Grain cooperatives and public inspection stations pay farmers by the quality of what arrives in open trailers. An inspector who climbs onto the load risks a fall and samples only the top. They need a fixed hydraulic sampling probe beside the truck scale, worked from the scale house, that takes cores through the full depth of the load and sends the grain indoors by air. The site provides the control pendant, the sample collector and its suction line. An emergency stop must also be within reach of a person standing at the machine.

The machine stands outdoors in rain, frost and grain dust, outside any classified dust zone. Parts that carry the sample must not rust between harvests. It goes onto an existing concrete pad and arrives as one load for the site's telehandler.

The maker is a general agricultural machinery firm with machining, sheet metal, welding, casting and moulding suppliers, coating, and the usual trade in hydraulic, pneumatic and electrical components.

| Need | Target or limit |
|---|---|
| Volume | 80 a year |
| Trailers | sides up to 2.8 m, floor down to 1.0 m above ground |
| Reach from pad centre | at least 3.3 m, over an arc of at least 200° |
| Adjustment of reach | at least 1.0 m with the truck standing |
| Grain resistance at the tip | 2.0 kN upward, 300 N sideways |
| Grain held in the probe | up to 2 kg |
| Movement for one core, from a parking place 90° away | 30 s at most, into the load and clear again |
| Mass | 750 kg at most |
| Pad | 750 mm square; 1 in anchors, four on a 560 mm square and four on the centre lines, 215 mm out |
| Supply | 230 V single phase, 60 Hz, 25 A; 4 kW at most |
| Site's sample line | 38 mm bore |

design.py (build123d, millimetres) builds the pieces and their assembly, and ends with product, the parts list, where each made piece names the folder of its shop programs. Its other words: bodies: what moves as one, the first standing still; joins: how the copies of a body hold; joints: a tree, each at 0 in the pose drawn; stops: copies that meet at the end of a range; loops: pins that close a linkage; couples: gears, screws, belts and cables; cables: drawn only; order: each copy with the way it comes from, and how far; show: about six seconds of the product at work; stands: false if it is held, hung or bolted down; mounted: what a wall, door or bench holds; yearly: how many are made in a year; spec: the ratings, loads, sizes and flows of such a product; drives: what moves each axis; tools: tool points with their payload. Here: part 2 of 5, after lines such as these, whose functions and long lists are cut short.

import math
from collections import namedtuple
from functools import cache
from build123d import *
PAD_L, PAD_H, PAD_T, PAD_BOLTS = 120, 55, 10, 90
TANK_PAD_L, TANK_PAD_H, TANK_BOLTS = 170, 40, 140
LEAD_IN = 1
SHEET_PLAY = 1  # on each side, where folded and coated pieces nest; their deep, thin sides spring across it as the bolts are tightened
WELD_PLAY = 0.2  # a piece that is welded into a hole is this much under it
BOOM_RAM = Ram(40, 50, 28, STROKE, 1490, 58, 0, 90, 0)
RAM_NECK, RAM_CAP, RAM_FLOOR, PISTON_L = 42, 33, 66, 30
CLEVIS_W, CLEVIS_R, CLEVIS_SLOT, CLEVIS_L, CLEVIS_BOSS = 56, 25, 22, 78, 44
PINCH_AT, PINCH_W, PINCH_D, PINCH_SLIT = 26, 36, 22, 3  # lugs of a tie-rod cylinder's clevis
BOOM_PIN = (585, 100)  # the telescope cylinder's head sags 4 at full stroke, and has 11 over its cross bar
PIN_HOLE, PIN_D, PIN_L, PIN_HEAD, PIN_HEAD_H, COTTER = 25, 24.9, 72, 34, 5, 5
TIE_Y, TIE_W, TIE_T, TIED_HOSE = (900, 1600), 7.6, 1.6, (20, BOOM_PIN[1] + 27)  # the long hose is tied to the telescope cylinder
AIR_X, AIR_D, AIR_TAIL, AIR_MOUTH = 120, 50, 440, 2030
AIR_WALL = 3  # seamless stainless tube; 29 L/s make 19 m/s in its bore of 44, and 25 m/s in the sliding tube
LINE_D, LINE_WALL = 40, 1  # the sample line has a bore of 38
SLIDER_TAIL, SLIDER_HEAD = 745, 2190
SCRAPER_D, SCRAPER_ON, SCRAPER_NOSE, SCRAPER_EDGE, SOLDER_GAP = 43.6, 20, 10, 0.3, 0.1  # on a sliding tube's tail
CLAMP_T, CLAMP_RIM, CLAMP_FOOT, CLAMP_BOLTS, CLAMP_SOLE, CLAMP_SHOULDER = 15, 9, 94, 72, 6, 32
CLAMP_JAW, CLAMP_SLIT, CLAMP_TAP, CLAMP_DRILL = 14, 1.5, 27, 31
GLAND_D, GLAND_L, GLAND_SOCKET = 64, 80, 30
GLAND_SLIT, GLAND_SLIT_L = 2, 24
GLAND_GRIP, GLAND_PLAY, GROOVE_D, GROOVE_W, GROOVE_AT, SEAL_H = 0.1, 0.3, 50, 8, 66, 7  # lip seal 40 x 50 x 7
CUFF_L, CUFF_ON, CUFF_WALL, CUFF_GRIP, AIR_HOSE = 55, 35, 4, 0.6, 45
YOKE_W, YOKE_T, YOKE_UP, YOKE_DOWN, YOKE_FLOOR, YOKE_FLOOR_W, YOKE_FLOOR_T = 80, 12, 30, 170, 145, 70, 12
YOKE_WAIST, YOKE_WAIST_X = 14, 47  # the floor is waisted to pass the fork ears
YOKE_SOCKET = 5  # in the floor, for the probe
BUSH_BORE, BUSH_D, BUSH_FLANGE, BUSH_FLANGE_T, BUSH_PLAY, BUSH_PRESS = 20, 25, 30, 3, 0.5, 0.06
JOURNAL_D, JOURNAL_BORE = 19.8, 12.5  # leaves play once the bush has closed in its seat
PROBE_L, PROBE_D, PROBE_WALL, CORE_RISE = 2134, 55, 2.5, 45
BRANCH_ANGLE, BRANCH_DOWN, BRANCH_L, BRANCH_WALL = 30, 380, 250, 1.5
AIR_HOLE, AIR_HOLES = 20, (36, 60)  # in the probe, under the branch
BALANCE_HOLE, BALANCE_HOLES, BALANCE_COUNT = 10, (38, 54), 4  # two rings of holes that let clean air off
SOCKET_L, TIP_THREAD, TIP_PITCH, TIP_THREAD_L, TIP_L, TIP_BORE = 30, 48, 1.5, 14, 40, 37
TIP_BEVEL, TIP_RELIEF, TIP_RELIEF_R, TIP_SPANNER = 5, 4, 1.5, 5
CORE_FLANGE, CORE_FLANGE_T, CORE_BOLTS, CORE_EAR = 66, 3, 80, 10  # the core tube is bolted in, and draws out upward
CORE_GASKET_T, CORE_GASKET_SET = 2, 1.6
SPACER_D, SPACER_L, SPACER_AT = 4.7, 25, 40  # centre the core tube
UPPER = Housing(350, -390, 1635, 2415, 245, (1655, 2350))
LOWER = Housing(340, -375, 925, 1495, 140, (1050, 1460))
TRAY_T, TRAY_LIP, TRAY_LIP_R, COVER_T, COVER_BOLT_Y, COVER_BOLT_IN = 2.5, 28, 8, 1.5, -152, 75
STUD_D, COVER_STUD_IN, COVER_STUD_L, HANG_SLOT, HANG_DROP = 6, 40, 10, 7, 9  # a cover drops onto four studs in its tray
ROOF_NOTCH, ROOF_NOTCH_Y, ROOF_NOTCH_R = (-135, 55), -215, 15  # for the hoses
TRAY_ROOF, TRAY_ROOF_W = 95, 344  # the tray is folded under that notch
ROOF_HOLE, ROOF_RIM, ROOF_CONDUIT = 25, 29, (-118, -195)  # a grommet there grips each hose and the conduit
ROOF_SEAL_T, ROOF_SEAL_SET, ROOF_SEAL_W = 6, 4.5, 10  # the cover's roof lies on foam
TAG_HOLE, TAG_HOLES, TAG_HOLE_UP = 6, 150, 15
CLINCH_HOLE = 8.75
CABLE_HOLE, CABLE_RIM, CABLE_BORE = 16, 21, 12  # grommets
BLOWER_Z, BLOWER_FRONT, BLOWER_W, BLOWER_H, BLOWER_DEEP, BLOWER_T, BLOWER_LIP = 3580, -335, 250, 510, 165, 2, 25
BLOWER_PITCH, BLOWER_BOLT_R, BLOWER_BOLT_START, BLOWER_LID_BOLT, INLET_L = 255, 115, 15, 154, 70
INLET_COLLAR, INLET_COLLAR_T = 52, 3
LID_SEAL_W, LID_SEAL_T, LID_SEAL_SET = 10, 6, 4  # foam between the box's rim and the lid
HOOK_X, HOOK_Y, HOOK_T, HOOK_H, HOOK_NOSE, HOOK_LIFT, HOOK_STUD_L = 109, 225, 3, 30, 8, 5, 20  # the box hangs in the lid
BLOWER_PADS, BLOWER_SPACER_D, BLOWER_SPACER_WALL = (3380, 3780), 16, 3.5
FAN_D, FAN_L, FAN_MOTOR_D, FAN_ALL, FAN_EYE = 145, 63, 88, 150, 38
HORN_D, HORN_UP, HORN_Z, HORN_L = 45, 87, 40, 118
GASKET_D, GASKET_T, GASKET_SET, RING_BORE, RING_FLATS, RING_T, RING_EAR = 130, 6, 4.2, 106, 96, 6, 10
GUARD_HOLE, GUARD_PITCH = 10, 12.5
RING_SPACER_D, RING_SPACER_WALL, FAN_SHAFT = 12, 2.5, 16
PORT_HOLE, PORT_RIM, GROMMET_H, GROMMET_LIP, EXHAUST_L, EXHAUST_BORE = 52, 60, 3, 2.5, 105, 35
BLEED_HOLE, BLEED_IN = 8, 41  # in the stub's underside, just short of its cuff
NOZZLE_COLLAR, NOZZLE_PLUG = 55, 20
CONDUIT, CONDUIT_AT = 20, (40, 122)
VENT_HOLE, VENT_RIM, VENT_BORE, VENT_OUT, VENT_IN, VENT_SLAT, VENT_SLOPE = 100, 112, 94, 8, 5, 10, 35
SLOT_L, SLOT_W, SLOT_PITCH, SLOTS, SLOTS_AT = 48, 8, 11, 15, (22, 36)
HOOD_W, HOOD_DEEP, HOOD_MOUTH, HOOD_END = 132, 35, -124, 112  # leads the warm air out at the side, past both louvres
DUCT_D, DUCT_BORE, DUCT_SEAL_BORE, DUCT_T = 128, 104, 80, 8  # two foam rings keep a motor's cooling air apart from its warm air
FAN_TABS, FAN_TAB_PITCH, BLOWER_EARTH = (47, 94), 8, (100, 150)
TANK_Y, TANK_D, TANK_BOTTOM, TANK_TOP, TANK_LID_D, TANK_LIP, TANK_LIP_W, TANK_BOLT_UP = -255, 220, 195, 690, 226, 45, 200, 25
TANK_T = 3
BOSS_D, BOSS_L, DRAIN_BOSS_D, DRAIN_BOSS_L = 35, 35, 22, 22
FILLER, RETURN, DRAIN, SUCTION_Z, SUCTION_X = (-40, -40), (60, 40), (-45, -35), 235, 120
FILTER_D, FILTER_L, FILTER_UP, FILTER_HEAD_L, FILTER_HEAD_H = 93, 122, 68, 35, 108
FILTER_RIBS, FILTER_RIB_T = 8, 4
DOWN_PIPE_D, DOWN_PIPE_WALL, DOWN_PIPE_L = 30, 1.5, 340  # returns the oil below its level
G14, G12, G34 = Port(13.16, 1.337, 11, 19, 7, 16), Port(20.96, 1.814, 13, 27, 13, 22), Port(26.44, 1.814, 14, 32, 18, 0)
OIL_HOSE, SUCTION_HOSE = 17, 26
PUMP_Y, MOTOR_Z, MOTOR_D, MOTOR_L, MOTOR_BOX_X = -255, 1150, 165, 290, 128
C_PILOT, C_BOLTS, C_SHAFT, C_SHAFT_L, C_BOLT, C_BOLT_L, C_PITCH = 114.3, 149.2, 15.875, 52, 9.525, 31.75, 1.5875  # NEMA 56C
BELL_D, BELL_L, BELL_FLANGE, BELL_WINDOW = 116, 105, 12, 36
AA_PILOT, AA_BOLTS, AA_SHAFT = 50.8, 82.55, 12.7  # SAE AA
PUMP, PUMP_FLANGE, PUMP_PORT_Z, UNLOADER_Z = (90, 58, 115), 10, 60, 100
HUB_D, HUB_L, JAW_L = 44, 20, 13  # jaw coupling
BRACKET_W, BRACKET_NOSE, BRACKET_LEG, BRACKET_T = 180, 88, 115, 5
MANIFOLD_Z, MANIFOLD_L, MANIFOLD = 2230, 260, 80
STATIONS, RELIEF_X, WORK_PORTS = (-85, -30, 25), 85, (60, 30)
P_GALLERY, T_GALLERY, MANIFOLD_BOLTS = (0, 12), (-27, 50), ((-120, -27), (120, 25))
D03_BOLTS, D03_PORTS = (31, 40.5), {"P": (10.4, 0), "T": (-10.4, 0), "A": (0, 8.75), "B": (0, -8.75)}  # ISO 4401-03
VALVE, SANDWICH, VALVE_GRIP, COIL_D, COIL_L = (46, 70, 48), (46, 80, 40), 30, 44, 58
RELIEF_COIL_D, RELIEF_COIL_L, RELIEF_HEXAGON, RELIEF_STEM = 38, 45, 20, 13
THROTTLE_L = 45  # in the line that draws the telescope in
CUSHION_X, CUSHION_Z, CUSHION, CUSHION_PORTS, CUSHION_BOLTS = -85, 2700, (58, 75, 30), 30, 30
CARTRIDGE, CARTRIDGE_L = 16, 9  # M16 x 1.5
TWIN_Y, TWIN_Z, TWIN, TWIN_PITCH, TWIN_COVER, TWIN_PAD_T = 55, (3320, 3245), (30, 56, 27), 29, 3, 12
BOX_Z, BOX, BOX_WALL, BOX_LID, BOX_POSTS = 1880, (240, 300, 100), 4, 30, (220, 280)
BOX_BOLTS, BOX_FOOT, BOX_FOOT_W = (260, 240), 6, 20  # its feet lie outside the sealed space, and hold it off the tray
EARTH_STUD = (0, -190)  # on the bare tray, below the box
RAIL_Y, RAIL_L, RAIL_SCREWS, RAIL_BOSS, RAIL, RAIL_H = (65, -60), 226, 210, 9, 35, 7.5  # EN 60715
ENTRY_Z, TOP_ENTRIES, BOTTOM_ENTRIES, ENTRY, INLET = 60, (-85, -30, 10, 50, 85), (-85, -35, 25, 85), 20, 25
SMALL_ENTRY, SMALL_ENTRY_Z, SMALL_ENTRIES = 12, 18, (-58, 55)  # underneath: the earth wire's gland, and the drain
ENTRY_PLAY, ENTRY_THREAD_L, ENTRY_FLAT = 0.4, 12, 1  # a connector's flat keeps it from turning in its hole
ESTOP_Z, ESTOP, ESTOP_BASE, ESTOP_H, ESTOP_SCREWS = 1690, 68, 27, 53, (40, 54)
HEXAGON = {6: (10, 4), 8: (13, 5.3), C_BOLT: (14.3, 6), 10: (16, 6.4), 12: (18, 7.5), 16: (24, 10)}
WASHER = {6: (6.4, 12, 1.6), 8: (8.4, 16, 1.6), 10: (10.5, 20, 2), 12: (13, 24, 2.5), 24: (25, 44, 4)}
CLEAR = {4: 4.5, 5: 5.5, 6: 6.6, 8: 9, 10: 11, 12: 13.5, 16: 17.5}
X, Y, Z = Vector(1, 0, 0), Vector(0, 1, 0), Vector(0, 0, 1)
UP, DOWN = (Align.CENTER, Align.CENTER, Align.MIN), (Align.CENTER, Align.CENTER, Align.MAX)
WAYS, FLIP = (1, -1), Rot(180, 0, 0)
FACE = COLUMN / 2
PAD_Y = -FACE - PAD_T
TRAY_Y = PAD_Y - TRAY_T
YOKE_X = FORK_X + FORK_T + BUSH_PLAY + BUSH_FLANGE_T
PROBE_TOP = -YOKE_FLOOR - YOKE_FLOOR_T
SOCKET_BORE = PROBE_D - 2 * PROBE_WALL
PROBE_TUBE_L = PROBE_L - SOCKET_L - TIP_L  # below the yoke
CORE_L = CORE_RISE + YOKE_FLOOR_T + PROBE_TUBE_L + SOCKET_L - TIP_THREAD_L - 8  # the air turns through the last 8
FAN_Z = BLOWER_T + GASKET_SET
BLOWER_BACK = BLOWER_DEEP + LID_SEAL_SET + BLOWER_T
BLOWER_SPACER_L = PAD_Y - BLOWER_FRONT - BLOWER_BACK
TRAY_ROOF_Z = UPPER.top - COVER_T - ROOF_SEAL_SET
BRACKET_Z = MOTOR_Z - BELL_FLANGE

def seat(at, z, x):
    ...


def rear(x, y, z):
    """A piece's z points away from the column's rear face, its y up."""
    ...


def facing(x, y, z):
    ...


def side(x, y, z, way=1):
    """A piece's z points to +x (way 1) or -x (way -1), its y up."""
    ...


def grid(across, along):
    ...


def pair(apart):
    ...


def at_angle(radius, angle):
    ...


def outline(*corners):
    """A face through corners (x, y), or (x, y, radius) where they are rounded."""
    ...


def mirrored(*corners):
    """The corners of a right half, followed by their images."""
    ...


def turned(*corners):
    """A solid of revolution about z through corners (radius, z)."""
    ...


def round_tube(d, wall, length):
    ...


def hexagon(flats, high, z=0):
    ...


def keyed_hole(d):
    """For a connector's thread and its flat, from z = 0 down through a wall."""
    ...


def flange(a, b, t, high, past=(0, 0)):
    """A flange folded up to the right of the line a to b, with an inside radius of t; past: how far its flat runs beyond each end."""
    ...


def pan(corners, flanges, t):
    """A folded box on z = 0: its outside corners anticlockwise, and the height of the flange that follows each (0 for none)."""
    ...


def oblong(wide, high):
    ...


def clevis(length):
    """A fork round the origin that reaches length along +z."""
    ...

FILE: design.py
def ram_piston(ram):
    r, z = ram.bore / 2 - 0.05, RAM_FLOOR
    return turned((13.5, z), (r, z), (r, z + 16), (r - 4, z + 16), (r - 4, z + 23), (r, z + 23), (r, z + PISTON_L), (8, z + PISTON_L), (8, z + 12),
                  (13.5, z + 12))


def ram_piston_seal(ram):
    r, z = ram.bore / 2, RAM_FLOOR
    return turned((r - 4.05, z + 16), (r, z + 16), (r, z + 23), (r - 4.05, z + 23))


def ram_clevis(ram):
    with BuildPart() as end:
        with Locations(Pos(0, 0, ram.closed) * Rot(180, 0, 0)):
            add(clevis(RAM_NECK + 16))
        with Locations((0, 0, ram.closed - CLEVIS_L)):
            Cylinder(CLEVIS_BOSS / 2, CLEVIS_L - RAM_NECK - 1, align=UP)
        if ram.ties:  # a bolt through two lugs pinches the clevis on the rod's thread
            with Locations(side(0, -PINCH_AT, ram.closed - CLEVIS_L + PINCH_D / 2)):
                Cylinder(PINCH_D / 2, PINCH_W)
                Box(PINCH_AT, PINCH_D, PINCH_W, align=(Align.MIN, Align.CENTER, Align.CENTER))
                Box(2 * PINCH_AT, PINCH_D, PINCH_SLIT, mode=Mode.SUBTRACT)
                Cylinder(8 / 2, PINCH_W)
                for z in (PINCH_W / 2, -PINCH_W / 2 - HEXAGON[8][1]):
                    add(hexagon(*HEXAGON[8], z))
        with Locations((0, 0, ram.closed - CLEVIS_L)):
            Cylinder(ram.rod / 2, CLEVIS_L - RAM_NECK - 8, align=UP, mode=Mode.SUBTRACT)
    return end.part


PIN_PROFILE = [(PIN_D / 2 - 1.5, -PIN_L), (PIN_D / 2, 1.5 - PIN_L), (PIN_D / 2, 0), (PIN_HEAD / 2, 0), (PIN_HEAD / 2, PIN_HEAD_H - 1),
               (PIN_HEAD / 2 - 1, PIN_HEAD_H)]
COTTER_Z = -CLEVIS_W - WASHER[24][2] - COTTER / 2 - 0.5


def make_cylinder_pin():
    with BuildPart() as pin:
        add(turned((0, -PIN_L), *PIN_PROFILE, (0, PIN_HEAD_H)))
        with Locations(side(0, 0, COTTER_Z)):
            Hole(COTTER / 2)
    return pin.part


def make_split_pin():
    """It lies along x, through the pin's cross hole."""
    wire = COTTER - 0.4
    with BuildPart() as pin:
        with Locations(side(0, 0, 0)):
            Cylinder(wire / 2, PIN_D + 4)
        with Locations((-PIN_D / 2 - 5, 0)):
            Torus(3.4, wire / 4)
        with Locations(*[Pos(PIN_D / 2 + 1, 0) * Rot(0, 0, turn) * side(0, 0, 0) for turn in (-55, 55)]):
            Cylinder(wire / 4, 12, align=UP)  # legs, bent apart
    return pin.part


def make_hose_tie():
    """Round the telescope cylinder's barrel, at the origin, and the hose beside it."""
    hose = (TIED_HOSE[0], TIED_HOSE[1] - BOOM_PIN[1])
    lap = math.degrees(math.acos((BOOM_RAM.tube - OIL_HOSE) / 2 / math.hypot(*hose)))
    with BuildPart() as tie:
        with BuildSketch():
            for grow, mode in ((TIE_T, Mode.ADD), (0, Mode.SUBTRACT)):
                big, small = BOOM_RAM.tube / 2 + grow, OIL_HOSE / 2 + grow
                ways = [Vector(hose).normalized().rotate(Axis.Z, way * lap) for way in WAYS]
                with BuildLine():
                    Line(ways[0] * big, Vector(hose) + ways[0] * small)
                    ThreePointArc(Vector(hose) + ways[0] * small, Vector(hose) + Vector(hose).normalized() * small, Vector(hose) + ways[1] * small)
                    Line(Vector(hose) + ways[1] * small, ways[1] * big)
                    ThreePointArc(ways[1] * big, Vector(hose).normalized() * -big, ways[0] * big)
                make_face(mode=mode)
            with Locations((-BOOM_RAM.tube / 2 - 0.5, 0)):
                Rectangle(7, 10, align=(Align.MAX, Align.CENTER))  # head
        extrude(amount=TIE_W / 2, both=True)
    return tie.part


# ======== Air tubes and probe

def make_air_tube():
    return round_tube(AIR_D, AIR_WALL, AIR_MOUTH - AIR_TAIL)


def make_sliding_tube():
    return round_tube(LINE_D, LINE_WALL, SLIDER_HEAD - SLIDER_TAIL)


SCRAPER_BORE = [(SCRAPER_D / 2 - SCRAPER_EDGE, -SCRAPER_NOSE), (LINE_D / 2 - LINE_WALL, 0), ((LINE_D + SOLDER_GAP) / 2, 0),
                ((LINE_D + SOLDER_GAP) / 2, SCRAPER_ON)]


def make_tail_scraper():
    """The sliding tube ends at z = 0. It guides and earths that tube, shuts the gap round it, and scrapes the air tube's bore clean."""
    return turned(*SCRAPER_BORE, (SCRAPER_D / 2 - 0.5, SCRAPER_ON), (SCRAPER_D / 2, SCRAPER_ON - 0.5), (SCRAPER_D / 2, -SCRAPER_NOSE))


CLAMP_BASE = -CLAMP_SOLE - AIR_D / 2
CLAMP_SEATS = [facing(x, CLAMP_BASE, CLAMP_T / 2) for x in pair(CLAMP_BOLTS)]


def make_air_tube_clamp():
    """A slit collar round a tube at the origin; one of the two bolts that hold it down draws the slit shut."""
    rim = AIR_D / 2 + CLAMP_RIM
    with BuildPart() as clamp:
        with BuildSketch():
            Circle(rim)
            add(outline(*mirrored((CLAMP_FOOT / 2, CLAMP_BASE), (CLAMP_FOOT / 2, CLAMP_BASE + CLAMP_SHOULDER, 6), at_angle(rim, 50))))
            with Locations((0, CLAMP_BASE)):
                Rectangle(2 * CLAMP_FOOT, AIR_D, align=(Align.CENTER, Align.MAX), mode=Mode.SUBTRACT)
            Circle(AIR_D / 2, mode=Mode.SUBTRACT)
            with Locations((0, CLAMP_BASE + CLAMP_JAW)):
                Rectangle(CLAMP_FOOT, CLAMP_SLIT, align=Align.MIN, mode=Mode.SUBTRACT)
        extrude(amount=CLAMP_T)
        with Locations(*CLAMP_SEATS):
            Hole(CLEAR[6] / 2, CLAMP_JAW + CLAMP_SLIT / 2)
            Hole(6 / 2, CLAMP_TAP)  # M6
            Hole(5 / 2, CLAMP_DRILL)
    return clamp.part


GLAND_SOCKET_D, GLAND_BORE = AIR_D - GLAND_GRIP, LINE_D + GLAND_PLAY


def make_tube_gland():
    socket, bore, r = GLAND_SOCKET_D / 2, GLAND_BORE / 2, GLAND_D / 2
    with BuildPart() as gland:
        add(turned((socket + 1, 0), (r, 0), (r, GLAND_L - 2), (r - 2, GLAND_L), (bore + 1, GLAND_L), (bore, GLAND_L - 1),
                   (bore, GROOVE_AT + GROOVE_W), (GROOVE_D / 2, GROOVE_AT + GROOVE_W),
                   (GROOVE_D / 2, GROOVE_AT), (bore, GROOVE_AT), (bore, GLAND_SOCKET), (socket, GLAND_SOCKET), (socket, 1)))
        Box(2 * GLAND_D, GLAND_SLIT, GLAND_SLIT_L, align=UP, mode=Mode.SUBTRACT)  # the clip draws the socket onto the air tube
    return gland.part


def make_gland_seal():
    """A U-ring whose lips point out of the gland: they wipe the tube, and the suction draws them tight."""
    r, w = LINE_D / 2, (GROOVE_D - LINE_D) / 2
    inner = [(0.5, 0.55), (0.3, 1), (0.12, 1), (0, 0.82), (0.05, 0.4), (0.05, 0)]
    return turned(*[(r + across * w, up * SEAL_H) for across, up in (*inner, *[(1 - across, up) for across, up in inner[:0:-1]])])


@cache
def hose_cuff(d, socket=CUFF_ON):
    """Its socket for a tube of that diameter ends at z = 0; the hose leaves along +z."""
    bore, grip = LINE_D / 2 - LINE_WALL, (d - CUFF_GRIP) / 2
    return turned((grip, -socket), (d / 2 + CUFF_WALL, -socket), (d / 2 + CUFF_WALL, 0), (AIR_HOSE / 2 + 1, CUFF_L - CUFF_ON),
                  (bore, CUFF_L - CUFF_ON), (bore, 0), (grip, 0))


@cache
def hose_clip(d):
    with BuildPart() as clip:
        add(round_tube(d + 1.6, 0.8, 9))
        with Locations((0, d / 2 + 4.5, 4.5)):
            Box(14, 8, 9)
        with Locations(side(0, d / 2 + 4.5, 4.5)):
            add(hexagon(7, 12))  # worm screw
    return clip.part


def make_yoke_side():
    with BuildPart() as plate:
        extrude(outline(*mirrored((YOKE_W / 2, -YOKE_DOWN, 12), (YOKE_W / 2, YOKE_UP, 12))), amount=YOKE_T)
        with Locations((0, 0, YOKE_T)):
            CounterSinkHole(BUSH_D / 2, BUSH_D / 2 + LEAD_IN, counter_sink_angle=90)
    return plate.part


CORE_HOLES = [(x, 0) for x in pair(CORE_BOLTS)]


def make_yoke_floor():
    """Its top lies on z = 0; the core tube passes through it with its spacers on."""
    with BuildPart() as plate:
        extrude(outline(*mirrored((YOKE_WAIST_X, -YOKE_FLOOR_W / 2, 8), (YOKE_WAIST_X, -YOKE_WAIST, 3), (YOKE_X, -YOKE_WAIST),
                                  (YOKE_X, YOKE_FLOOR_W / 2))), amount=YOKE_FLOOR_T)
        with Locations((0, 0, YOKE_FLOOR_T)):
            CounterBoreHole(SOCKET_BORE / 2, (PROBE_D + WELD_PLAY) / 2, YOKE_SOCKET)
        with Locations(*CORE_HOLES):
            Hole(6 / 2)  # M6
    return plate.part


BUSH_PROFILE = [(BUSH_D / 2 - 0.5, YOKE_T), ((BUSH_D + BUSH_PRESS) / 2, YOKE_T - 0.5), ((BUSH_D + BUSH_PRESS) / 2, 0), (BUSH_FLANGE / 2, 0)]
JOURNAL_L = BUSH_FLANGE_T + YOKE_T + 2 * BUSH_PLAY


def make_yoke_bush():
    return turned((BUSH_BORE / 2, YOKE_T), *BUSH_PROFILE, (BUSH_FLANGE / 2, -BUSH_FLANGE_T), (BUSH_BORE / 2, -BUSH_FLANGE_T))


def make_yoke_journal():
    """Its bolt clamps it to the fork, and the yoke swings on it."""
    r = JOURNAL_D / 2
    return turned((JOURNAL_BORE / 2, 0), (r - 0.5, 0), (r, 0.5), (r, JOURNAL_L), (JOURNAL_BORE / 2, JOURNAL_L))


def make_probe_tube():
    """It enters the yoke's floor at z = 0."""
    with BuildPart() as tube:
        with Locations((0, 0, -PROBE_TUBE_L)):
            add(round_tube(PROBE_D, PROBE_WALL, PROBE_TUBE_L + YOKE_SOCKET))
        with Locations(*[facing(0, 0, up - BRANCH_DOWN - PROBE_TOP) for up in AIR_HOLES]):
            Cylinder(AIR_HOLE / 2, PROBE_D, align=UP, mode=Mode.SUBTRACT)
    return tube.part


def make_core_tube():
    return round_tube(LINE_D, LINE_WALL, CORE_L)


def eared_ring(bore, t):
    with BuildPart() as ring:
        with BuildSketch():
            Circle(CORE_FLANGE / 2)
            SlotCenterToCenter(CORE_BOLTS, 2 * CORE_EAR)
        extrude(amount=t)
        Hole(bore / 2)
        with Locations(*CORE_HOLES):
            Hole(CLEAR[6] / 2)
    return ring.part


def make_core_flange():
    return eared_ring(LINE_D + WELD_PLAY, CORE_FLANGE_T)


def make_core_gasket():
    return eared_ring(SOCKET_BORE, CORE_GASKET_T)


def make_core_spacer():
    with BuildPart() as spacer:
        Cylinder(SPACER_D / 2, SPACER_L, align=UP)
    return spacer.part


def make_air_branch():
    """Along z from where its axis meets the probe's; coped to the probe."""
    with BuildPart() as branch:
        add(round_tube(LINE_D, BRANCH_WALL, BRANCH_L))
        with Locations(Rot(BRANCH_ANGLE, 0, 0)):
            Cylinder(PROBE_D / 2, BRANCH_L, mode=Mode.SUBTRACT)
        with Locations(*[Rot(0, 0, 360 * k / BALANCE_COUNT) * facing(0, 0, BRANCH_L - down) for down in BALANCE_HOLES for k in range(BALANCE_COUNT)]):
            Cylinder(BALANCE_HOLE / 2, LINE_D, align=UP, mode=Mode.SUBTRACT)
    return branch.part


def make_tip_socket():
    return turned((TIP_THREAD / 2, 0), (PROBE_D / 2, 0), (PROBE_D / 2, SOCKET_L), (SOCKET_BORE / 2, SOCKET_L), (SOCKET_BORE / 2, TIP_THREAD_L),
                  (TIP_THREAD / 2, TIP_THREAD_L))


TIP_EDGE = PROBE_D / 2 - TIP_BEVEL
TIP_RELIEF_D = TIP_THREAD - 3.2


def make_probe_tip():
    """Its shoulder is at z = 0, its cutting edge below."""
    with BuildPart() as tip:
        add(turned((TIP_EDGE - 0.5, -TIP_L), (TIP_EDGE, -TIP_L), (PROBE_D / 2, 2 * TIP_BEVEL - TIP_L), (PROBE_D / 2, 0), (TIP_RELIEF_D / 2, 0),
                   (TIP_RELIEF_D / 2, TIP_RELIEF), (TIP_THREAD / 2, TIP_RELIEF),
                   (TIP_THREAD / 2, TIP_THREAD_L - 1), (TIP_THREAD / 2 - 1, TIP_THREAD_L), (TIP_BORE / 2, TIP_THREAD_L),
                   (TIP_BORE / 2, 4 * TIP_BEVEL - TIP_L)))
        fillet([edge for edge in tip.edges().filter_by(GeomType.CIRCLE) if abs(2 * edge.radius - TIP_RELIEF_D) < 0.01], TIP_RELIEF_R)
        with Locations(side(0, 0, -TIP_L / 4)):
            Hole(TIP_SPANNER / 2)  # for a pin spanner
    return tip.part


# ======== Enclosures: trays and covers are folded up from z = 0, with y up the column

def middle(housing):
    return (housing.bottom + housing.top) / 2


def cover_bolts(housing):
    return pair(housing.top - housing.bottom - 2 * COVER_BOLT_IN)


def cover_studs(housing):
    return pair(housing.top - housing.bottom - 2 * COVER_STUD_IN)


def tray_side(housing):
    return housing.wide / 2 + SHEET_PLAY + TRAY_T


def tray(housing, top):
    with BuildPart() as sheet:
        add(pan(mirrored(*[(tray_side(housing), z - middle(housing)) for z in (housing.bottom, top)]), (TRAY_LIP, 0, TRAY_LIP, 0), TRAY_T))
        fillet(sheet.edges().filter_by(Axis.X).group_by(Axis.Z)[-1], TRAY_LIP_R)
        with Locations(*[(x, z - middle(housing)) for z in housing.pads for x in pair(PAD_BOLTS)]):
            Hole(CLEAR[8] / 2)
        for row, d in ((cover_bolts(housing), CLEAR[6]), (cover_studs(housing), STUD_D)):
            with Locations(*[side(0, y, PAD_Y - COVER_BOLT_Y) for y in row]):
                Hole(d / 2)
    return sheet.part


TRAY_NUTS = [(x, MANIFOLD_Z + z) for x, z in MANIFOLD_BOLTS] + [(x, BOX_Z + z) for x, z in (*grid(*BOX_BOLTS), EARTH_STUD)]
ESTOP_CABLE_X = -FACE - ESTOP_BASE / 2
ROOF_HOSES = [(x, TRAY_Y - z) for x in STATIONS for z in WORK_PORTS]


def make_upper_tray():
    bend = TRAY_ROOF_Z - 2 * TRAY_T - middle(UPPER)
    with BuildPart() as sheet:
        add(tray(UPPER, middle(UPPER) + bend))
        add(flange((TRAY_ROOF_W / 2, bend), (-TRAY_ROOF_W / 2, bend), TRAY_T, TRAY_ROOF))
        with Locations(*[facing(x, bend + 2 * TRAY_T, PAD_Y - y) for x, y in (*ROOF_HOSES, ROOF_CONDUIT)]):
            Hole(ROOF_HOLE / 2, TRAY_T)  # passes a hose's end fitting
        with Locations(*[(x, z - middle(UPPER)) for x, z in TRAY_NUTS]):
            Hole(CLINCH_HOLE / 2)
        with Locations((ESTOP_CABLE_X, ESTOP_Z - middle(UPPER))):
            Hole(CABLE_HOLE / 2)
    return sheet.part


def make_roof_seal():
    """It lies under the back edge of the cover's roof and round its notch; rain runs off behind, outside the tray."""
    def edge(under_roof):
        back, front = UPPER.front + UPPER.roof - under_roof, ROOF_NOTCH_Y - under_roof
        left, right, r = ROOF_NOTCH[0] - under_roof, ROOF_NOTCH[1] + under_roof, ROOF_NOTCH_R + under_roof
        return [(-TRAY_ROOF_W / 2, back), (left, back), (left, front, r), (right, front, r), (right, back), (TRAY_ROOF_W / 2, back)]

    with BuildPart() as seal:
        extrude(outline(*edge(ROOF_SEAL_W), *reversed(edge(0))), amount=ROOF_SEAL_T)
    return seal.part


def make_lower_tray():
    return tray(LOWER, LOWER.top)


def cover(housing):
    high, deep = housing.top - housing.bottom, TRAY_Y - TRAY_T - 1 - housing.front
    with BuildPart() as sheet:
        add(pan(oblong(housing.wide, high), (0, deep, housing.roof, deep), COVER_T))  # open below, for air and hoses
        with Locations(*[side(0, y, COVER_BOLT_Y - housing.front) for y in cover_bolts(housing)]):
            Hole(CLINCH_HOLE / 2)
        with BuildSketch(Plane.YZ):  # J-slots for the tray's studs
            with Locations(*[(y - HANG_DROP / 2, COVER_BOLT_Y - housing.front) for y in cover_studs(housing)]):
                SlotCenterToCenter(HANG_DROP, HANG_SLOT)
                with Locations((-HANG_DROP / 2, 0)):
                    Rectangle(HANG_SLOT, TRAY_LIP, align=(Align.CENTER, Align.MIN))
        extrude(amount=housing.wide, both=True, mode=Mode.SUBTRACT)
        with Locations(*[(x, TAG_HOLE_UP - high / 2) for x in pair(TAG_HOLES)]):
            Hole(TAG_HOLE / 2)
    return sheet.part


def make_upper_cover():
    with BuildPart() as sheet:
        add(cover(UPPER))
        with BuildSketch(Plane.XZ.offset(middle(UPPER) - UPPER.top)):
            with Locations((-sum(ROOF_NOTCH) / 2, ROOF_NOTCH_Y - UPPER.front)):
                RectangleRounded(ROOF_NOTCH[1] - ROOF_NOTCH[0], UPPER.roof, ROOF_NOTCH_R, align=(Align.CENTER, Align.MIN))
        extrude(amount=COVER_T, mode=Mode.SUBTRACT)
    return sheet.part


def make_lower_cover():
    return cover(LOWER)


# ======== Blower box: its front lies on z = 0, and z points at the column

FANS = pair(BLOWER_PITCH)
FAN_BOLTS = [at_angle(BLOWER_BOLT_R, BLOWER_BOLT_START + 120 * k) for k in range(3)]
HORN_SEATS = [side(BLOWER_W / 2, y + HORN_UP, FAN_Z + HORN_Z) for y in FANS]
CONDUIT_SEAT = seat((BLOWER_W / 2, *CONDUIT_AT), X, -Y)


def make_blower_box():
    """Its corners are welded shut, and so are the lid's."""
    with BuildPart() as box:
        add(pan(oblong(BLOWER_W, BLOWER_H), [BLOWER_DEEP] * 4, BLOWER_T))
        with Locations(*[(0, y) for y in FANS]):
            with Locations((0, 0), *[at_angle(GUARD_PITCH, 60 * k) for k in range(6)]):
                Hole(GUARD_HOLE / 2)  # finger guard inside the inlet stub
            with Locations(*FAN_BOLTS):
                Hole(CLEAR[6] / 2)
        with Locations(*HORN_SEATS):
            Hole(PORT_HOLE / 2, 2 * BLOWER_T)
        with Locations(CONDUIT_SEAT):
            add(keyed_hole(ENTRY), mode=Mode.SUBTRACT)
        with Locations(*[side(0, y, BLOWER_LID_BOLT) for y in FANS]):
            Hole(CLINCH_HOLE / 2)
        with Locations(side(0, HOOK_Y, BLOWER_LID_BOLT)):
            Hole(STUD_D / 2)
    return box.part


def make_blower_lid():
    """Its top lip stands clear, so that the box can be lifted off its hooks."""
    x, y = [size / 2 + SHEET_PLAY + BLOWER_T for size in (BLOWER_W, BLOWER_H)]
    with BuildPart() as lid:
        add(pan(mirrored((x, -y), (x, y + HOOK_LIFT)), [BLOWER_LIP] * 4, BLOWER_T))
        with Locations(*[(x, z - BLOWER_Z) for z in BLOWER_PADS for x in pair(PAD_BOLTS)]):
            Hole(CLEAR[8] / 2)
        with Locations(*[(0, y) for y in FANS]):
            Hole(VENT_HOLE / 2)
        with BuildSketch():
            with Locations((SLOTS_AT[0], 0)):
                with GridLocations(SLOT_PITCH, 2 * SLOTS_AT[1], SLOTS, 2):
                    SlotOverall(SLOT_L, SLOT_W, rotation=90)
        extrude(amount=BLOWER_T, mode=Mode.SUBTRACT)
        with Locations(*[side(0, y, BLOWER_BACK - BLOWER_LID_BOLT) for y in FANS]):
            Hole(CLEAR[6] / 2)
    return lid.part


def make_lid_gasket():
    with BuildPart() as gasket:
        with BuildSketch():
            RectangleRounded(BLOWER_W + SHEET_PLAY, BLOWER_H + SHEET_PLAY, 2)
            RectangleRounded(BLOWER_W - 2 * LID_SEAL_W, BLOWER_H - 2 * LID_SEAL_W, 2, mode=Mode.SUBTRACT)
        extrude(amount=LID_SEAL_T)
    return gasket.part


def make_box_hook():
    """The box's stud lies at the origin, and x points away from the lid; the ramp draws the box onto its gasket."""
    root, r = BLOWER_LID_BOLT + BLOWER_T - BLOWER_BACK, STUD_D / 2 + 0.1
    with BuildPart() as hook:
        extrude(outline((root, -r), (root, -HOOK_H), (r + HOOK_NOSE, -HOOK_H / 3, 4), (r + HOOK_NOSE, HOOK_LIFT - r, 1),
                        (r + LEAD_IN, HOOK_LIFT - r), (r, 0), (r, -r, 2)), amount=HOOK_T)
    return hook.part


def make_vent_louvre():
    """It snaps into a sheet that runs from z = 0 down; its slats slope down and out."""
    hole, bore, slats = VENT_HOLE / 2 - 0.1, VENT_BORE / 2, VENT_BORE // VENT_SLAT
    with BuildPart() as vent:
        with Locations((0, 0, (VENT_OUT - VENT_IN) / 2)):
            with GridLocations(0, VENT_SLAT, 1, slats):
                Box(VENT_HOLE, 1, 2 * (VENT_OUT + VENT_IN), rotation=(VENT_SLOPE, 0, 0))
            Cylinder(bore + 1, VENT_OUT + VENT_IN, mode=Mode.INTERSECT)
        add(turned((bore, VENT_OUT), (hole + 1, VENT_OUT), (VENT_RIM / 2, 0), (hole, 0), (hole, -BLOWER_T), (hole + 0.6, -BLOWER_T),
                   (hole - 0.5, -VENT_IN), (bore, -VENT_IN)))
    return vent.part


def make_vent_hood():
    """Its rims are welded over the lid's slots. It keeps rain off them, and drains at its open corners."""
    with BuildPart() as hood:
        add(pan([(HOOD_MOUTH, -HOOD_W / 2), (HOOD_END, -HOOD_W / 2), (HOOD_END, HOOD_W / 2), (HOOD_MOUTH, HOOD_W / 2)],
                (HOOD_DEEP, HOOD_DEEP, HOOD_DEEP, 0), BLOWER_T))
    return hood.part


DIVIDER_HOLE = (BLOWER_W / 2 - 50, CONDUIT_AT[1])


def make_divider():
    with BuildPart() as plate:
        extrude(outline(*mirrored((BLOWER_W / 2 - BLOWER_T, BLOWER_T, 4), (BLOWER_W / 2 - BLOWER_T, BLOWER_DEEP))), amount=BLOWER_T)
        with Locations(DIVIDER_HOLE):
            Hole(CABLE_HOLE / 2)  # the suction motor's leads
        with Locations(BLOWER_EARTH):
            Hole(CLINCH_HOLE / 2)
    return plate.part


def make_inlet_stub():
    return round_tube(LINE_D, BRANCH_WALL, INLET_L)


def make_inlet_collar():
    return round_tube(INLET_COLLAR, (INLET_COLLAR - LINE_D - 2 * WELD_PLAY) / 2, INLET_COLLAR_T)


def make_blower_spacer():
    return round_tube(BLOWER_SPACER_D, BLOWER_SPACER_WALL, BLOWER_SPACER_L)

def make_blower_gasket():
    return round_tube(GASKET_D, (GASKET_D - FAN_EYE - 8) / 2, GASKET_T)


def make_cooling_duct():
    return round_tube(DUCT_D, (DUCT_D - DUCT_BORE) / 2, DUCT_T)


def make_duct_seal():
    return round_tube(DUCT_D, (DUCT_D - DUCT_SEAL_BORE) / 2, DUCT_T)


def make_vent_filter():
    """It fills a cooling duct between the louvre and the duct's seal, and is soft enough to be drawn out through the seal."""
    with BuildPart() as mat:
        Cylinder(DUCT_BORE / 2, DUCT_T + BLOWER_T - VENT_IN, align=UP)
    return mat.part


def fan_spigot(play):
    with BuildSketch() as shape:
        Circle(RING_BORE / 2 - play)
        Rectangle(RING_FLATS - 2 * play, RING_BORE, mode=Mode.INTERSECT)
    return shape.sketch


def make_blower_ring():
    with BuildPart() as ring:
        with BuildSketch():
            Circle(FAN_D / 2)
            with PolarLocations(BLOWER_BOLT_R / 2, 3, BLOWER_BOLT_START):
                SlotCenterToCenter(BLOWER_BOLT_R, 2 * RING_EAR)
            add(fan_spigot(0), mode=Mode.SUBTRACT)
        extrude(amount=RING_T)
        with Locations(*FAN_BOLTS):
            Hole(6 / 2)  # M6
    return ring.part


def make_ring_spacer():
    return round_tube(RING_SPACER_D, RING_SPACER_WALL, GASKET_SET + FAN_L)


def make_blower_housing():
    with BuildPart() as housing:
        Cylinder(FAN_D / 2, FAN_L, align=UP)
        fillet(housing.edges().group_by(Axis.Z)[0], 6)
        extrude(Plane.XY.offset(FAN_L) * fan_spigot(0.15), amount=RING_T)
        with Locations((0, 0, HORN_Z)):
            Cylinder(FAN_D / 2 + 8, HORN_D - 9)  # volute
        with Locations(side(-10, HORN_UP, HORN_Z)):
            Cylinder(HORN_D / 2, HORN_L + 10, align=UP)
        with Locations(side(-7, HORN_UP, HORN_Z)):
            Cylinder(LINE_D / 2, HORN_L + 10, align=UP, mode=Mode.SUBTRACT)
        with Locations((0, 0, 3)):
            Cylinder(FAN_D / 2 - 3, FAN_L - 10, align=UP, mode=Mode.SUBTRACT)
        with Locations((0, 0, HORN_Z)):
            Cylinder(FAN_D / 2 + 5, HORN_D - 15, mode=Mode.SUBTRACT)
        Hole(FAN_EYE / 2, 4)
        Hole(FAN_SHAFT / 2 + 0.05)
    return housing.part


def make_blower_impeller():
    """Two stages of vanes on the motor's shaft."""
    r, stages = FAN_D / 2 - 10, (22, 46)
    with BuildPart() as impeller:
        with Locations((0, 0, stages[0])):
            Cylinder(FAN_SHAFT / 2, FAN_L + RING_T - stages[0], align=UP)
        with Locations(*[(0, 0, z) for z in stages]):
            Cylinder(r, 1.5, align=UP)
            with PolarLocations(0.65 * r, 8):
                Box(0.65 * r, 1.5, 9, align=DOWN, rotation=(0, 0, 25))
    return impeller.part


def make_blower_motor():
    with BuildPart() as motor:
        add(turned((0, FAN_L + RING_T), (FAN_MOTOR_D / 2, FAN_L + RING_T), (FAN_MOTOR_D / 2, FAN_ALL - 42), (25, FAN_ALL - 42), (25, FAN_ALL - 20),
                   (FAN_MOTOR_D / 2 + 3, FAN_ALL - 20), (FAN_MOTOR_D / 2 + 3, FAN_ALL - 4), (FAN_MOTOR_D / 2 - 1, FAN_ALL), (0, FAN_ALL)))
        with Locations((0, 0, FAN_ALL - 31)):
            Box(14, FAN_MOTOR_D + 8, 14)  # brush holders
        with Locations((FAN_TABS[0] / 2, 0, FAN_TABS[1])):
            Box(FAN_TABS[0], 3 * FAN_TAB_PITCH, 12)  # terminals
    return motor.part


@cache
def grommet(hole, rim, bore, sheet):
    """It sits in a sheet that runs from z = 0 down."""
    return turned((bore / 2, GROMMET_H), (rim / 2 - 1, GROMMET_H), (rim / 2, 0), (hole / 2, 0), (hole / 2, -sheet), (rim / 2 - 1, -sheet),
                  (hole / 2, -sheet - GROMMET_LIP), (bore / 2, -sheet - GROMMET_LIP))


HORN_END, HORN_PLUG, GROMMET_BACK = HORN_L - BLOWER_W / 2, (LINE_D + GLAND_GRIP) / 2, -BLOWER_T - GROMMET_LIP
PLUG_PROFILE = [(HORN_PLUG - LEAD_IN, HORN_END - NOZZLE_PLUG), (HORN_PLUG, HORN_END - NOZZLE_PLUG + LEAD_IN), (HORN_PLUG, HORN_END),
                (NOZZLE_COLLAR / 2, HORN_END)]
NECK_PROFILE = [*PLUG_PROFILE, (NOZZLE_COLLAR / 2, GROMMET_BACK), (HORN_D / 2, GROMMET_BACK)]
EXHAUST_PROFILE = [*NECK_PROFILE, (HORN_D / 2, EXHAUST_L - 55), (LINE_D / 2, EXHAUST_L - 45), (LINE_D / 2, EXHAUST_L)]
LINER_PROFILE = [*NECK_PROFILE, (HORN_D / 2, GROMMET_H)]


def horn_nozzle(profile):
    """It plugs a blower's horn and passes the box's wall at z = 0; its collar is trapped between the two."""
    return turned((EXHAUST_BORE / 2, profile[0][1]), *profile, (EXHAUST_BORE / 2, profile[-1][1]))


def make_exhaust_stub():
    with BuildPart() as stub:
        add(horn_nozzle(EXHAUST_PROFILE))
        with Locations(side(0, 0, EXHAUST_L - BLEED_IN, -1)):
            Cylinder(BLEED_HOLE / 2, HORN_D, align=UP, mode=Mode.SUBTRACT)
    return stub.part


def make_outlet_liner():
    return horn_nozzle(LINER_PROFILE)


CONDUIT_RISE, CONDUIT_REACH, CONTACT_Z = 44, 45, 30


def make_conduit_elbow():
    """An angled coupler on the blower box's keyed inlet; its ring locks it there."""
    with BuildPart() as elbow:
        add(turned((0, 10), (12.9, 10), (12.9, 26), (15, 26), (15, 12), (18, 12), (18, CONTACT_Z), (11, CONTACT_Z), (11, CONDUIT_RISE),
                   (0, CONDUIT_RISE)))
        with Locations((0, 13, 10)):
            Box(3.2, 4.2, 16, align=UP, mode=Mode.SUBTRACT)  # keyway
        with Locations((0, 0, 10)):
            with PolarLocations(8, 3):
                Cylinder(1.5, 13, align=UP, mode=Mode.SUBTRACT)  # sockets
        with Locations((0, 0, CONDUIT_RISE)):
            Sphere(12)
        with Locations(side(0, 0, CONDUIT_RISE)):
            Cylinder(11, CONDUIT_REACH - 10, align=UP)
            add(hexagon(27, 14, CONDUIT_REACH - 14))
            Cylinder(7, CONDUIT_REACH, align=UP, mode=Mode.SUBTRACT)
        with Locations((0, 0, CONTACT_Z)):
            Cylinder(7, CONDUIT_RISE - CONTACT_Z + 7, align=UP, mode=Mode.SUBTRACT)
    return elbow.part


# ======== Reservoir

TANK_BACK = PAD_Y - TANK_Y


def make_tank_shell():
    with BuildPart() as shell:
        add(round_tube(TANK_D, TANK_T, TANK_TOP - TANK_BOTTOM))
        with Locations(side(0, 0, SUCTION_Z - TANK_BOTTOM)):
            Cylinder(BOSS_D / 2, TANK_D, align=UP, mode=Mode.SUBTRACT)
    return shell.part


def tank_end(*bosses):
    bend = TANK_BACK - 2 * TANK_T
    with BuildPart() as end:
        with BuildSketch():
            Circle(TANK_LID_D / 2)
            Rectangle(TANK_LIP_W, bend, align=(Align.CENTER, Align.MIN))
        extrude(amount=TANK_T)
        add(flange((TANK_LIP_W / 2, bend), (-TANK_LIP_W / 2, bend), TANK_T, TANK_LIP))
        with Locations(*[facing(x, TANK_BACK, TANK_BOLT_UP) for x in pair(TANK_BOLTS)]):
            Hole(CLEAR[8] / 2, 2 * TANK_T)
        for at, d in bosses:
            with Locations(at):
                Hole(d / 2)
    return end.part


def make_tank_top():
    return tank_end((FILLER, BOSS_D), (RETURN, BOSS_D))


def make_tank_bottom():
    return tank_end(((-DRAIN[0], DRAIN[1]), DRAIN_BOSS_D))


def weld_boss(hole, port, length):
    return round_tube(hole - WELD_PLAY, (hole - WELD_PLAY - port.d) / 2, length)


def make_tank_boss():
    return weld_boss(BOSS_D, G34, BOSS_L)  # G 3/4


def make_drain_boss():
    return weld_boss(DRAIN_BOSS_D, G14, DRAIN_BOSS_L)  # G 1/4


def make_down_pipe():
    return round_tube(DOWN_PIPE_D, DOWN_PIPE_WALL, DOWN_PIPE_L)


def make_drain_plug():
    with BuildPart() as plug:
        Cylinder(G14.d / 2, G14.stud, align=DOWN)
        Cylinder(9.5, 3, align=UP)
        add(hexagon(13, 22))
    return plug.part


def make_breather():
    with BuildPart() as cap:
        add(turned((0, -G34.stud), (G34.d / 2, -G34.stud), (G34.d / 2, 0), (16, 0), (16, 20), (24, 20), (24, 37), (21, 40), (0, 40)))
        Cylinder(2, 150, align=DOWN)  # dipstick
    return cap.part


STRAINER_HEAD = 7


def make_strainer():
    with BuildPart() as strainer:
        add(hexagon(G34.hexagon, STRAINER_HEAD))
        Cylinder(G34.d / 2, G34.stud, align=DOWN)
        Cylinder(11.5, 150, align=DOWN)  # wire mesh
        with Locations((0, 0, STRAINER_HEAD)):
            Cylinder(G12.d / 2, G12.stud + 1, align=DOWN, mode=Mode.SUBTRACT)
            Cylinder(10, 155, align=DOWN, mode=Mode.SUBTRACT)
        with Locations(*[side(0, 0, -45 - 15 * k) for k in range(7)]):
            Hole(4)
    return strainer.part


def make_filter_head():
    """Its outlet is screwed down into the tank at z = 0; the canister goes on toward -x."""
    with BuildPart() as rib:
        with BuildSketch(Plane.XZ):
            add(outline((0, 0), (FILTER_D / 2 - 10, 0), (FILTER_D / 2 - 14, 14), (0, FILTER_HEAD_L - 5)))
        extrude(amount=FILTER_RIB_T / 2, both=True)
    with BuildPart() as head:
        Cylinder(G34.d / 2, G34.stud, align=DOWN)
        Cylinder(18, FILTER_HEAD_H, align=UP)
        with Locations(side(-FILTER_HEAD_L, 0, FILTER_UP)):
            Cone(FILTER_D / 2 - 2, FILTER_D / 2 - 9, 20, align=UP)
            Cylinder(13, FILTER_HEAD_L + 28, align=UP)  # bypass valve
            Cylinder(10, 14, align=DOWN)  # M20 spigot
        with Locations(side(20 - FILTER_HEAD_L, 0, FILTER_UP)):
            with PolarLocations(0, FILTER_RIBS):
                add(rib.part)
        with Locations(side(0, 0, FILTER_UP)):
            Cylinder(6, FILTER_HEAD_L + 14, align=DOWN, mode=Mode.SUBTRACT)
        with Locations((0, 0, -G34.stud)):
            Cylinder(7, G34.stud + FILTER_UP + 2, align=UP, mode=Mode.SUBTRACT)
        with Locations((0, 0, FILTER_HEAD_H)):
            Hole(G14.d / 2, G14.stud + 1)
            Hole(G14.bore / 2, 20)
        with Locations(side(0, 0, FILTER_HEAD_H - 18)):
            Cylinder(3, FILTER_HEAD_L, align=DOWN, mode=Mode.SUBTRACT)
    return head.part


def make_filter_canister():
    with BuildPart() as can:
        Cylinder(FILTER_D / 2, FILTER_L, align=UP)
        fillet(can.edges().group_by(Axis.Z)[-1], 10)
        Hole(10, 16)
        Hole(6, FILTER_L - 15)
    return can.part


def outlet(port, bend):
    """Where a hose leaves its end fitting, along z."""
    return (Pos(0, 0, port.rise) * Rot(0, bend, 0) if bend else Pos(0, 0, -4)) * Pos(0, 0, 2.6 * port.hexagon)


@cache
def hose_end(port, bend):
    """Adapter, swivel nut and crimped ferrule; an elbow bends toward +x."""
    size = port.hexagon
    with BuildPart() as end:
        Cylinder(port.d / 2, port.stud, align=DOWN)
        add(hexagon(size, 5))
        Cylinder(0.4 * size, port.rise, align=UP)
        if bend:
            with Locations((0, 0, port.rise)):
                Sphere(0.48 * size)
        with Locations(outlet(port, bend)):
            Cylinder(0.38 * size, 2.35 * size, align=DOWN)
            add(hexagon(size, 0.6 * size, -2 * size))
            Cylinder(0.53 * size, 1.3 * size, align=DOWN)
            Cylinder(port.bore / 2, 2.6 * size, align=DOWN, mode=Mode.SUBTRACT)
        Hole(port.bore / 2 + 0.2, port.rise + 1)
    return end.part


# ======== Pump set: the motor's face lies on z = 0, and its shaft points to +z

C_HOLES = [at_angle(C_BOLTS / 2, 45 + 90 * k) for k in range(4)]
MOTOR_ENTRY = seat((-MOTOR_BOX_X + 22, 0, -190), -Z, X)
PUMP_PORTS = [(G12, seat((-PUMP[0] / 2, 0, PUMP_PORT_Z), -X, Z)), (G14, seat((PUMP[0] / 2, 0, PUMP_PORT_Z), X, -Z))]


def make_pump_bracket():
    """Its shelf lies on z = 0 round the motor's axis; the leg is folded up."""
    back = TRAY_Y - PUMP_Y
    with BuildPart() as bracket:
        extrude(outline(*mirrored((BRACKET_W / 2, -BRACKET_NOSE, 20), (BRACKET_W / 2, back - 2 * BRACKET_T))), amount=BRACKET_T)
        add(flange((BRACKET_W / 2, back - 2 * BRACKET_T), (-BRACKET_W / 2, back - 2 * BRACKET_T), BRACKET_T, BRACKET_LEG))
        Hole(BELL_D / 2 + 0.5)
        with Locations(*C_HOLES):
            Hole(CLEAR[10] / 2)
        with Locations(*[facing(x, back, BRACKET_Z - LOWER.pads[0]) for x in pair(PAD_BOLTS)]):
            Hole(CLEAR[8] / 2, 2 * BRACKET_T)
    return bracket.part


def make_pump_motor():
    r = MOTOR_D / 2
    with BuildPart() as motor:
        add(turned((0, 4), (C_PILOT / 2, 4), (C_PILOT / 2, 0), (r, 0), (r, -30), (r - 3, -30), (r - 3, 75 - MOTOR_L), (r + 2, 75 - MOTOR_L),
                   (r + 2, 12 - MOTOR_L), (r - 10, -MOTOR_L), (0, -MOTOR_L)))
        with Locations((-MOTOR_BOX_X + 30, 0, -145)):
            Box(60, 85, 90)  # terminal box
        with Locations((0, -r - 6, -125)):
            Cylinder(24, 120)  # capacitor cover
        with BuildSketch(Plane.XY.offset(-MOTOR_L)):
            with PolarLocations(0.55 * r, 18):
                SlotOverall(0.55 * r, 6)
        extrude(amount=4, mode=Mode.SUBTRACT)  # air grille
        with Locations(*C_HOLES):
            Hole(C_BOLT / 2, 19)  # 3/8-16 UNC
        with Locations(MOTOR_ENTRY):
            Hole(ENTRY / 2, ENTRY_THREAD_L + 2)
        Hole(C_SHAFT / 2 + 0.05, 40)
    return motor.part


def keyed_shaft(d, start, end, key_from):
    with BuildPart() as shaft:
        with Locations((0, 0, start)):
            Cylinder(d / 2, end - start, align=UP)
        with Locations((d / 2, 0, key_from)):
            Box(d / 4, d / 4, HUB_L, align=UP)
    return shaft.part


def make_pump_motor_shaft():
    return keyed_shaft(C_SHAFT, -40, C_SHAFT_L, C_SHAFT_L - HUB_L)


def make_bell_housing():
    with BuildPart() as bell:
        add(turned((C_PILOT / 2, 0), (MOTOR_D / 2, 0), (MOTOR_D / 2, BELL_FLANGE), (BELL_D / 2, BELL_FLANGE), (BELL_D / 2 - 3, BELL_L),
                   (AA_PILOT / 2, BELL_L), (AA_PILOT / 2, BELL_L - 14),
                   (BELL_D / 2 - 9, BELL_L - 14), (BELL_D / 2 - 6, 5), (C_PILOT / 2, 5)))
        with Locations(*C_HOLES):
            Hole(CLEAR[10] / 2)
        with Locations(*[(0, y, BELL_L) for y in pair(AA_BOLTS)]):
            Hole(8 / 2, 14)  # M8
        with Locations(side(0, 0, C_SHAFT_L)):
            Cylinder(BELL_WINDOW / 2, BELL_D, align=UP, mode=Mode.SUBTRACT)  # window to the coupling
    return bell.part


def make_window_plug():
    r = (BELL_WINDOW + CUFF_GRIP) / 2
    return turned((0, -10), (r - 1.5, -10), (r, -8), (r, 0), (r + 3, 0), (r + 3, 2), (0, 2))


def coupling_hub(d):
    """Its jaws stand on z = 0, and its hub lies below."""
    with BuildPart() as hub:
        Cylinder(HUB_D / 2, HUB_L, align=DOWN)
        with PolarLocations(HUB_D / 2 - 6, 3):
            Box(10, 8, JAW_L - 1, align=UP)
        Hole(d / 2)
        with Locations((d / 2, 0)):
            Box(d / 4, d / 4, 2 * HUB_L, mode=Mode.SUBTRACT)
        with Locations(side(0, 0, -HUB_L / 2)):
            Cylinder(3 / 2, HUB_D, align=UP, mode=Mode.SUBTRACT)  # M3 set screw on the key
    return hub.part


def make_spider():
    with BuildPart() as spider:
        Cylinder(HUB_D / 2, JAW_L, align=UP)
        with PolarLocations(HUB_D / 2 - 4, 6):
            Box(14, 8, JAW_L, align=UP, mode=Mode.SUBTRACT)
        Hole(9)
    return spider.part


def make_pump():
    """Its flange lies on z = 0, its body along +z."""
    with BuildPart() as pump:
        Cylinder(AA_PILOT / 2, 5, align=DOWN)
        with BuildSketch():
            SlotCenterToCenter(AA_BOLTS, 24, rotation=90)
        extrude(amount=PUMP_FLANGE)
        with BuildSketch():
            RectangleRounded(*PUMP[:2], 12)
        extrude(amount=PUMP[2])
        with Locations(side(PUMP[0] / 2, 0, UNLOADER_Z)):
            add(hexagon(19, 10))  # unloads the large stage
        with GridLocations(0, AA_BOLTS, 1, 2):
            Hole(CLEAR[8] / 2)
        for port, place in PUMP_PORTS:
            with Locations(place):
                Hole(port.d / 2, port.stud + 1)
                Hole(port.bore / 2, PUMP[0] / 2 - 10)
        Hole(AA_SHAFT / 2 + 0.05, 30)
    return pump.part


def make_pump_shaft():
    return keyed_shaft(AA_SHAFT, C_SHAFT_L + JAW_L - BELL_L, 30, C_SHAFT_L + JAW_L - BELL_L)


# ======== Valves: z points away from the tray, y up

WORK_SEATS = [seat((x, MANIFOLD / 2, z), Y, X) for x in STATIONS for z in WORK_PORTS]
P_SEAT, T_SEAT = seat((-MANIFOLD_L / 2, *P_GALLERY), -X, -Y), seat((MANIFOLD_L / 2, *T_GALLERY), X, -Y)
GAUGE_SEAT = seat((RELIEF_X + 15, MANIFOLD / 2, P_GALLERY[1] + 4), Y, -X)
CUSHION_SEATS = [seat((x, way * CUSHION[1] / 2, CUSHION[2] / 2), way * Y, X) for way in (-1, 1) for x in pair(CUSHION_PORTS)]
CARTRIDGE_SEATS = [side(way * CUSHION[0] / 2, 0, CUSHION[2] / 2, way) for way in WAYS]


def make_manifold():
    with BuildPart() as block:
        Box(MANIFOLD_L, MANIFOLD, MANIFOLD, align=UP)
        with Locations(P_SEAT, T_SEAT, GAUGE_SEAT, *WORK_SEATS):
            Hole(G14.d / 2, G14.stud + 1)
        with Locations(P_SEAT, T_SEAT):
            Hole(5, MANIFOLD_L - 20)  # pressure and tank galleries
        with Locations(GAUGE_SEAT):
            Hole(2.5, MANIFOLD / 2)
        for x in STATIONS:
            for name, z in zip("PTAB", (P_GALLERY[1], T_GALLERY[1], *WORK_PORTS)):
                with Locations((x + D03_PORTS[name][0], D03_PORTS[name][1], z - 2)):
                    Cylinder(3.1, MANIFOLD, align=UP, mode=Mode.SUBTRACT)
            for name, z in zip("AB", WORK_PORTS):
                with Locations(facing(x, D03_PORTS[name][1] - 2, z)):
                    Cylinder(3.5, MANIFOLD, align=UP, mode=Mode.SUBTRACT)
            with Locations(*[(x + dx, dy, MANIFOLD) for dx, dy in grid(*D03_BOLTS)]):
                Hole(5 / 2, 12)  # M5
        with Locations(*[facing(x, T_GALLERY[0], T_GALLERY[1]) for x in (*[x + D03_PORTS["T"][0] for x in STATIONS], RELIEF_X)]):
            Cylinder(3.5, 2 - T_GALLERY[0], align=UP, mode=Mode.SUBTRACT)  # down to the tank gallery
        with Locations((RELIEF_X, 0, MANIFOLD)):
            Hole(ENTRY / 2, 14)  # relief cavity
            Hole(6, MANIFOLD - P_GALLERY[1])
        with Locations(*MANIFOLD_BOLTS):
            Hole(CLEAR[6] / 2)
    return block.part


RELIEF_TOP = RELIEF_HEXAGON + RELIEF_COIL_L
RELIEF_ENTRY = seat((0, -RELIEF_COIL_D / 2 - 24, RELIEF_HEXAGON + RELIEF_COIL_L / 2), -Y, X)


def make_relief_valve():
    with BuildPart() as valve:
        add(turned((0, -45), (5.9, -45), (5.9, -12), (ENTRY / 2, -12), (ENTRY / 2, 0), (RELIEF_STEM / 2, 0), (RELIEF_STEM / 2, RELIEF_TOP),
                   (4, RELIEF_TOP), (4, RELIEF_TOP + 22), (0, RELIEF_TOP + 22)))
        add(hexagon(24, RELIEF_HEXAGON))
        add(hexagon(19, 8, RELIEF_TOP))  # coil nut, under the setting screw
    return valve.part


def make_relief_coil():
    with BuildPart() as coil:
        with Locations((0, 0, RELIEF_HEXAGON)):
            Cylinder(RELIEF_COIL_D / 2, RELIEF_COIL_L, align=UP)
        with Locations(RELIEF_ENTRY):
            Box(27, 27, 30, align=DOWN)  # plug
        Hole(RELIEF_STEM / 2)
    return coil.part


def make_gauge():
    with BuildPart() as gauge:
        Cylinder(G14.d / 2, G14.stud, align=DOWN)
        add(hexagon(14, 26))
        with Locations(rear(0, 0, 54)):
            Cylinder(63 / 2, 28)
    return gauge.part


@cache
def make_sandwich_valve():
    with BuildPart() as valve:
        Box(*SANDWICH, align=UP)
        with Locations(*[seat((0, way * SANDWICH[1] / 2, SANDWICH[2] / 2), way * Y, X) for way in (-1, 1)]):
            add(hexagon(22, 14))  # cartridges
            Cylinder(4, 28, align=UP)
        with Locations(*D03_PORTS.values()):
            Hole(3.1)
        with GridLocations(*D03_BOLTS, 2, 2):
            Hole(CLEAR[5] / 2)
    return valve.part


def make_line_regulator():
    with BuildPart() as valve:
        add(hexagon(G14.hexagon, THROTTLE_L))
        Cylinder(G14.d / 2, G14.stud, align=DOWN)
        with Locations((0, 0, THROTTLE_L)):
            Hole(G14.d / 2, G14.stud + 1)
        Hole(G14.bore / 2)
    return valve.part


VALVE_ENTRY = seat((0, -22, VALVE[2] + 18), -Y, X)


def make_directional_valve():
    with BuildPart() as valve:
        Box(*VALVE, align=UP)
        with Locations((0, 0, VALVE[2])):
            Box(VALVE[0], 28, 34, align=UP)  # wiring box
        with Locations(VALVE_ENTRY):
            Cylinder(8, 10, align=DOWN)
        with Locations(*D03_PORTS.values()):
            Hole(3.1, 18)
        with Locations(*[(*at, VALVE[2]) for at in grid(*D03_BOLTS)]):
            CounterBoreHole(CLEAR[5] / 2, 4.8, VALVE[2] - VALVE_GRIP)
    return valve.part


def make_coil():
    return turned((0, 0), (COIL_D / 2, 0), (COIL_D / 2, COIL_L - 3), (COIL_D / 2 - 3, COIL_L), (14, COIL_L), (14, COIL_L + 14), (0, COIL_L + 14))


def make_cushion_valve():
    with BuildPart() as valve:
        Box(*CUSHION, align=UP)
        fillet(valve.edges().filter_by(Axis.Z), 4)
        with Locations(*CUSHION_SEATS):
            Hole(G14.d / 2, G14.stud + 1)
            Hole(G14.bore / 2, CUSHION[1] / 2 + 1)
        with Locations(*CARTRIDGE_SEATS):
            Hole(CARTRIDGE / 2, CARTRIDGE_L + 2)
        with Locations(*[(0, y) for y in pair(CUSHION_BOLTS)]):
            Hole(CLEAR[6] / 2)
    return valve.part


def make_cushion_cartridge():
    with BuildPart() as cartridge:
        add(hexagon(19, 12))
        Cylinder(6, 26, align=UP)
        Cylinder(CARTRIDGE / 2, CARTRIDGE_L, align=DOWN)
    return cartridge.part


def make_twin_clamp():
    with BuildPart() as clamp:
        Box(*TWIN, align=UP)
        with Locations(*[side(0, y, TWIN[2] / 2) for y in pair(TWIN_PITCH)]):
            Hole(OIL_HOSE / 2 + 0.1)
        Hole(CLEAR[8] / 2)
    return clamp.part


def make_twin_clamp_cover():
    with BuildPart() as plate:
        with BuildSketch():
            RectangleRounded(*TWIN[:2], 3)
        extrude(amount=TWIN_COVER)
        Hole(CLEAR[8] / 2)
    return plate.part


# ======== Control box: z points away from the tray, y up

ENTRY_SEATS = [seat((x, way * BOX[1] / 2, ENTRY_Z), way * Y, X) for way, row in ((1, TOP_ENTRIES), (-1, BOTTOM_ENTRIES)) for x in row]
SUPPLY_SEAT, PENDANT_SEAT = ENTRY_SEATS[-3:-1]
SMALL_SEATS = [rear(x, -BOX[1] / 2, SMALL_ENTRY_Z) for x in SMALL_ENTRIES]
RAIL_HOLES = [(x, y) for y in RAIL_Y for x in pair(RAIL_SCREWS)]
GLAND_H, SMALL_GLAND_H = 26, 20


def box_shell(high):
    with BuildPart() as shell:
        with BuildSketch():
            RectangleRounded(*BOX[:2], 8)
        extrude(amount=high)
        with BuildSketch(Plane.XY.offset(BOX_WALL)):
            RectangleRounded(BOX[0] - 2 * BOX_WALL, BOX[1] - 2 * BOX_WALL, 5)
        extrude(amount=high, mode=Mode.SUBTRACT)
        with GridLocations(*BOX_POSTS, 2, 2):
            Cylinder(8, high, align=UP)
    return shell.part
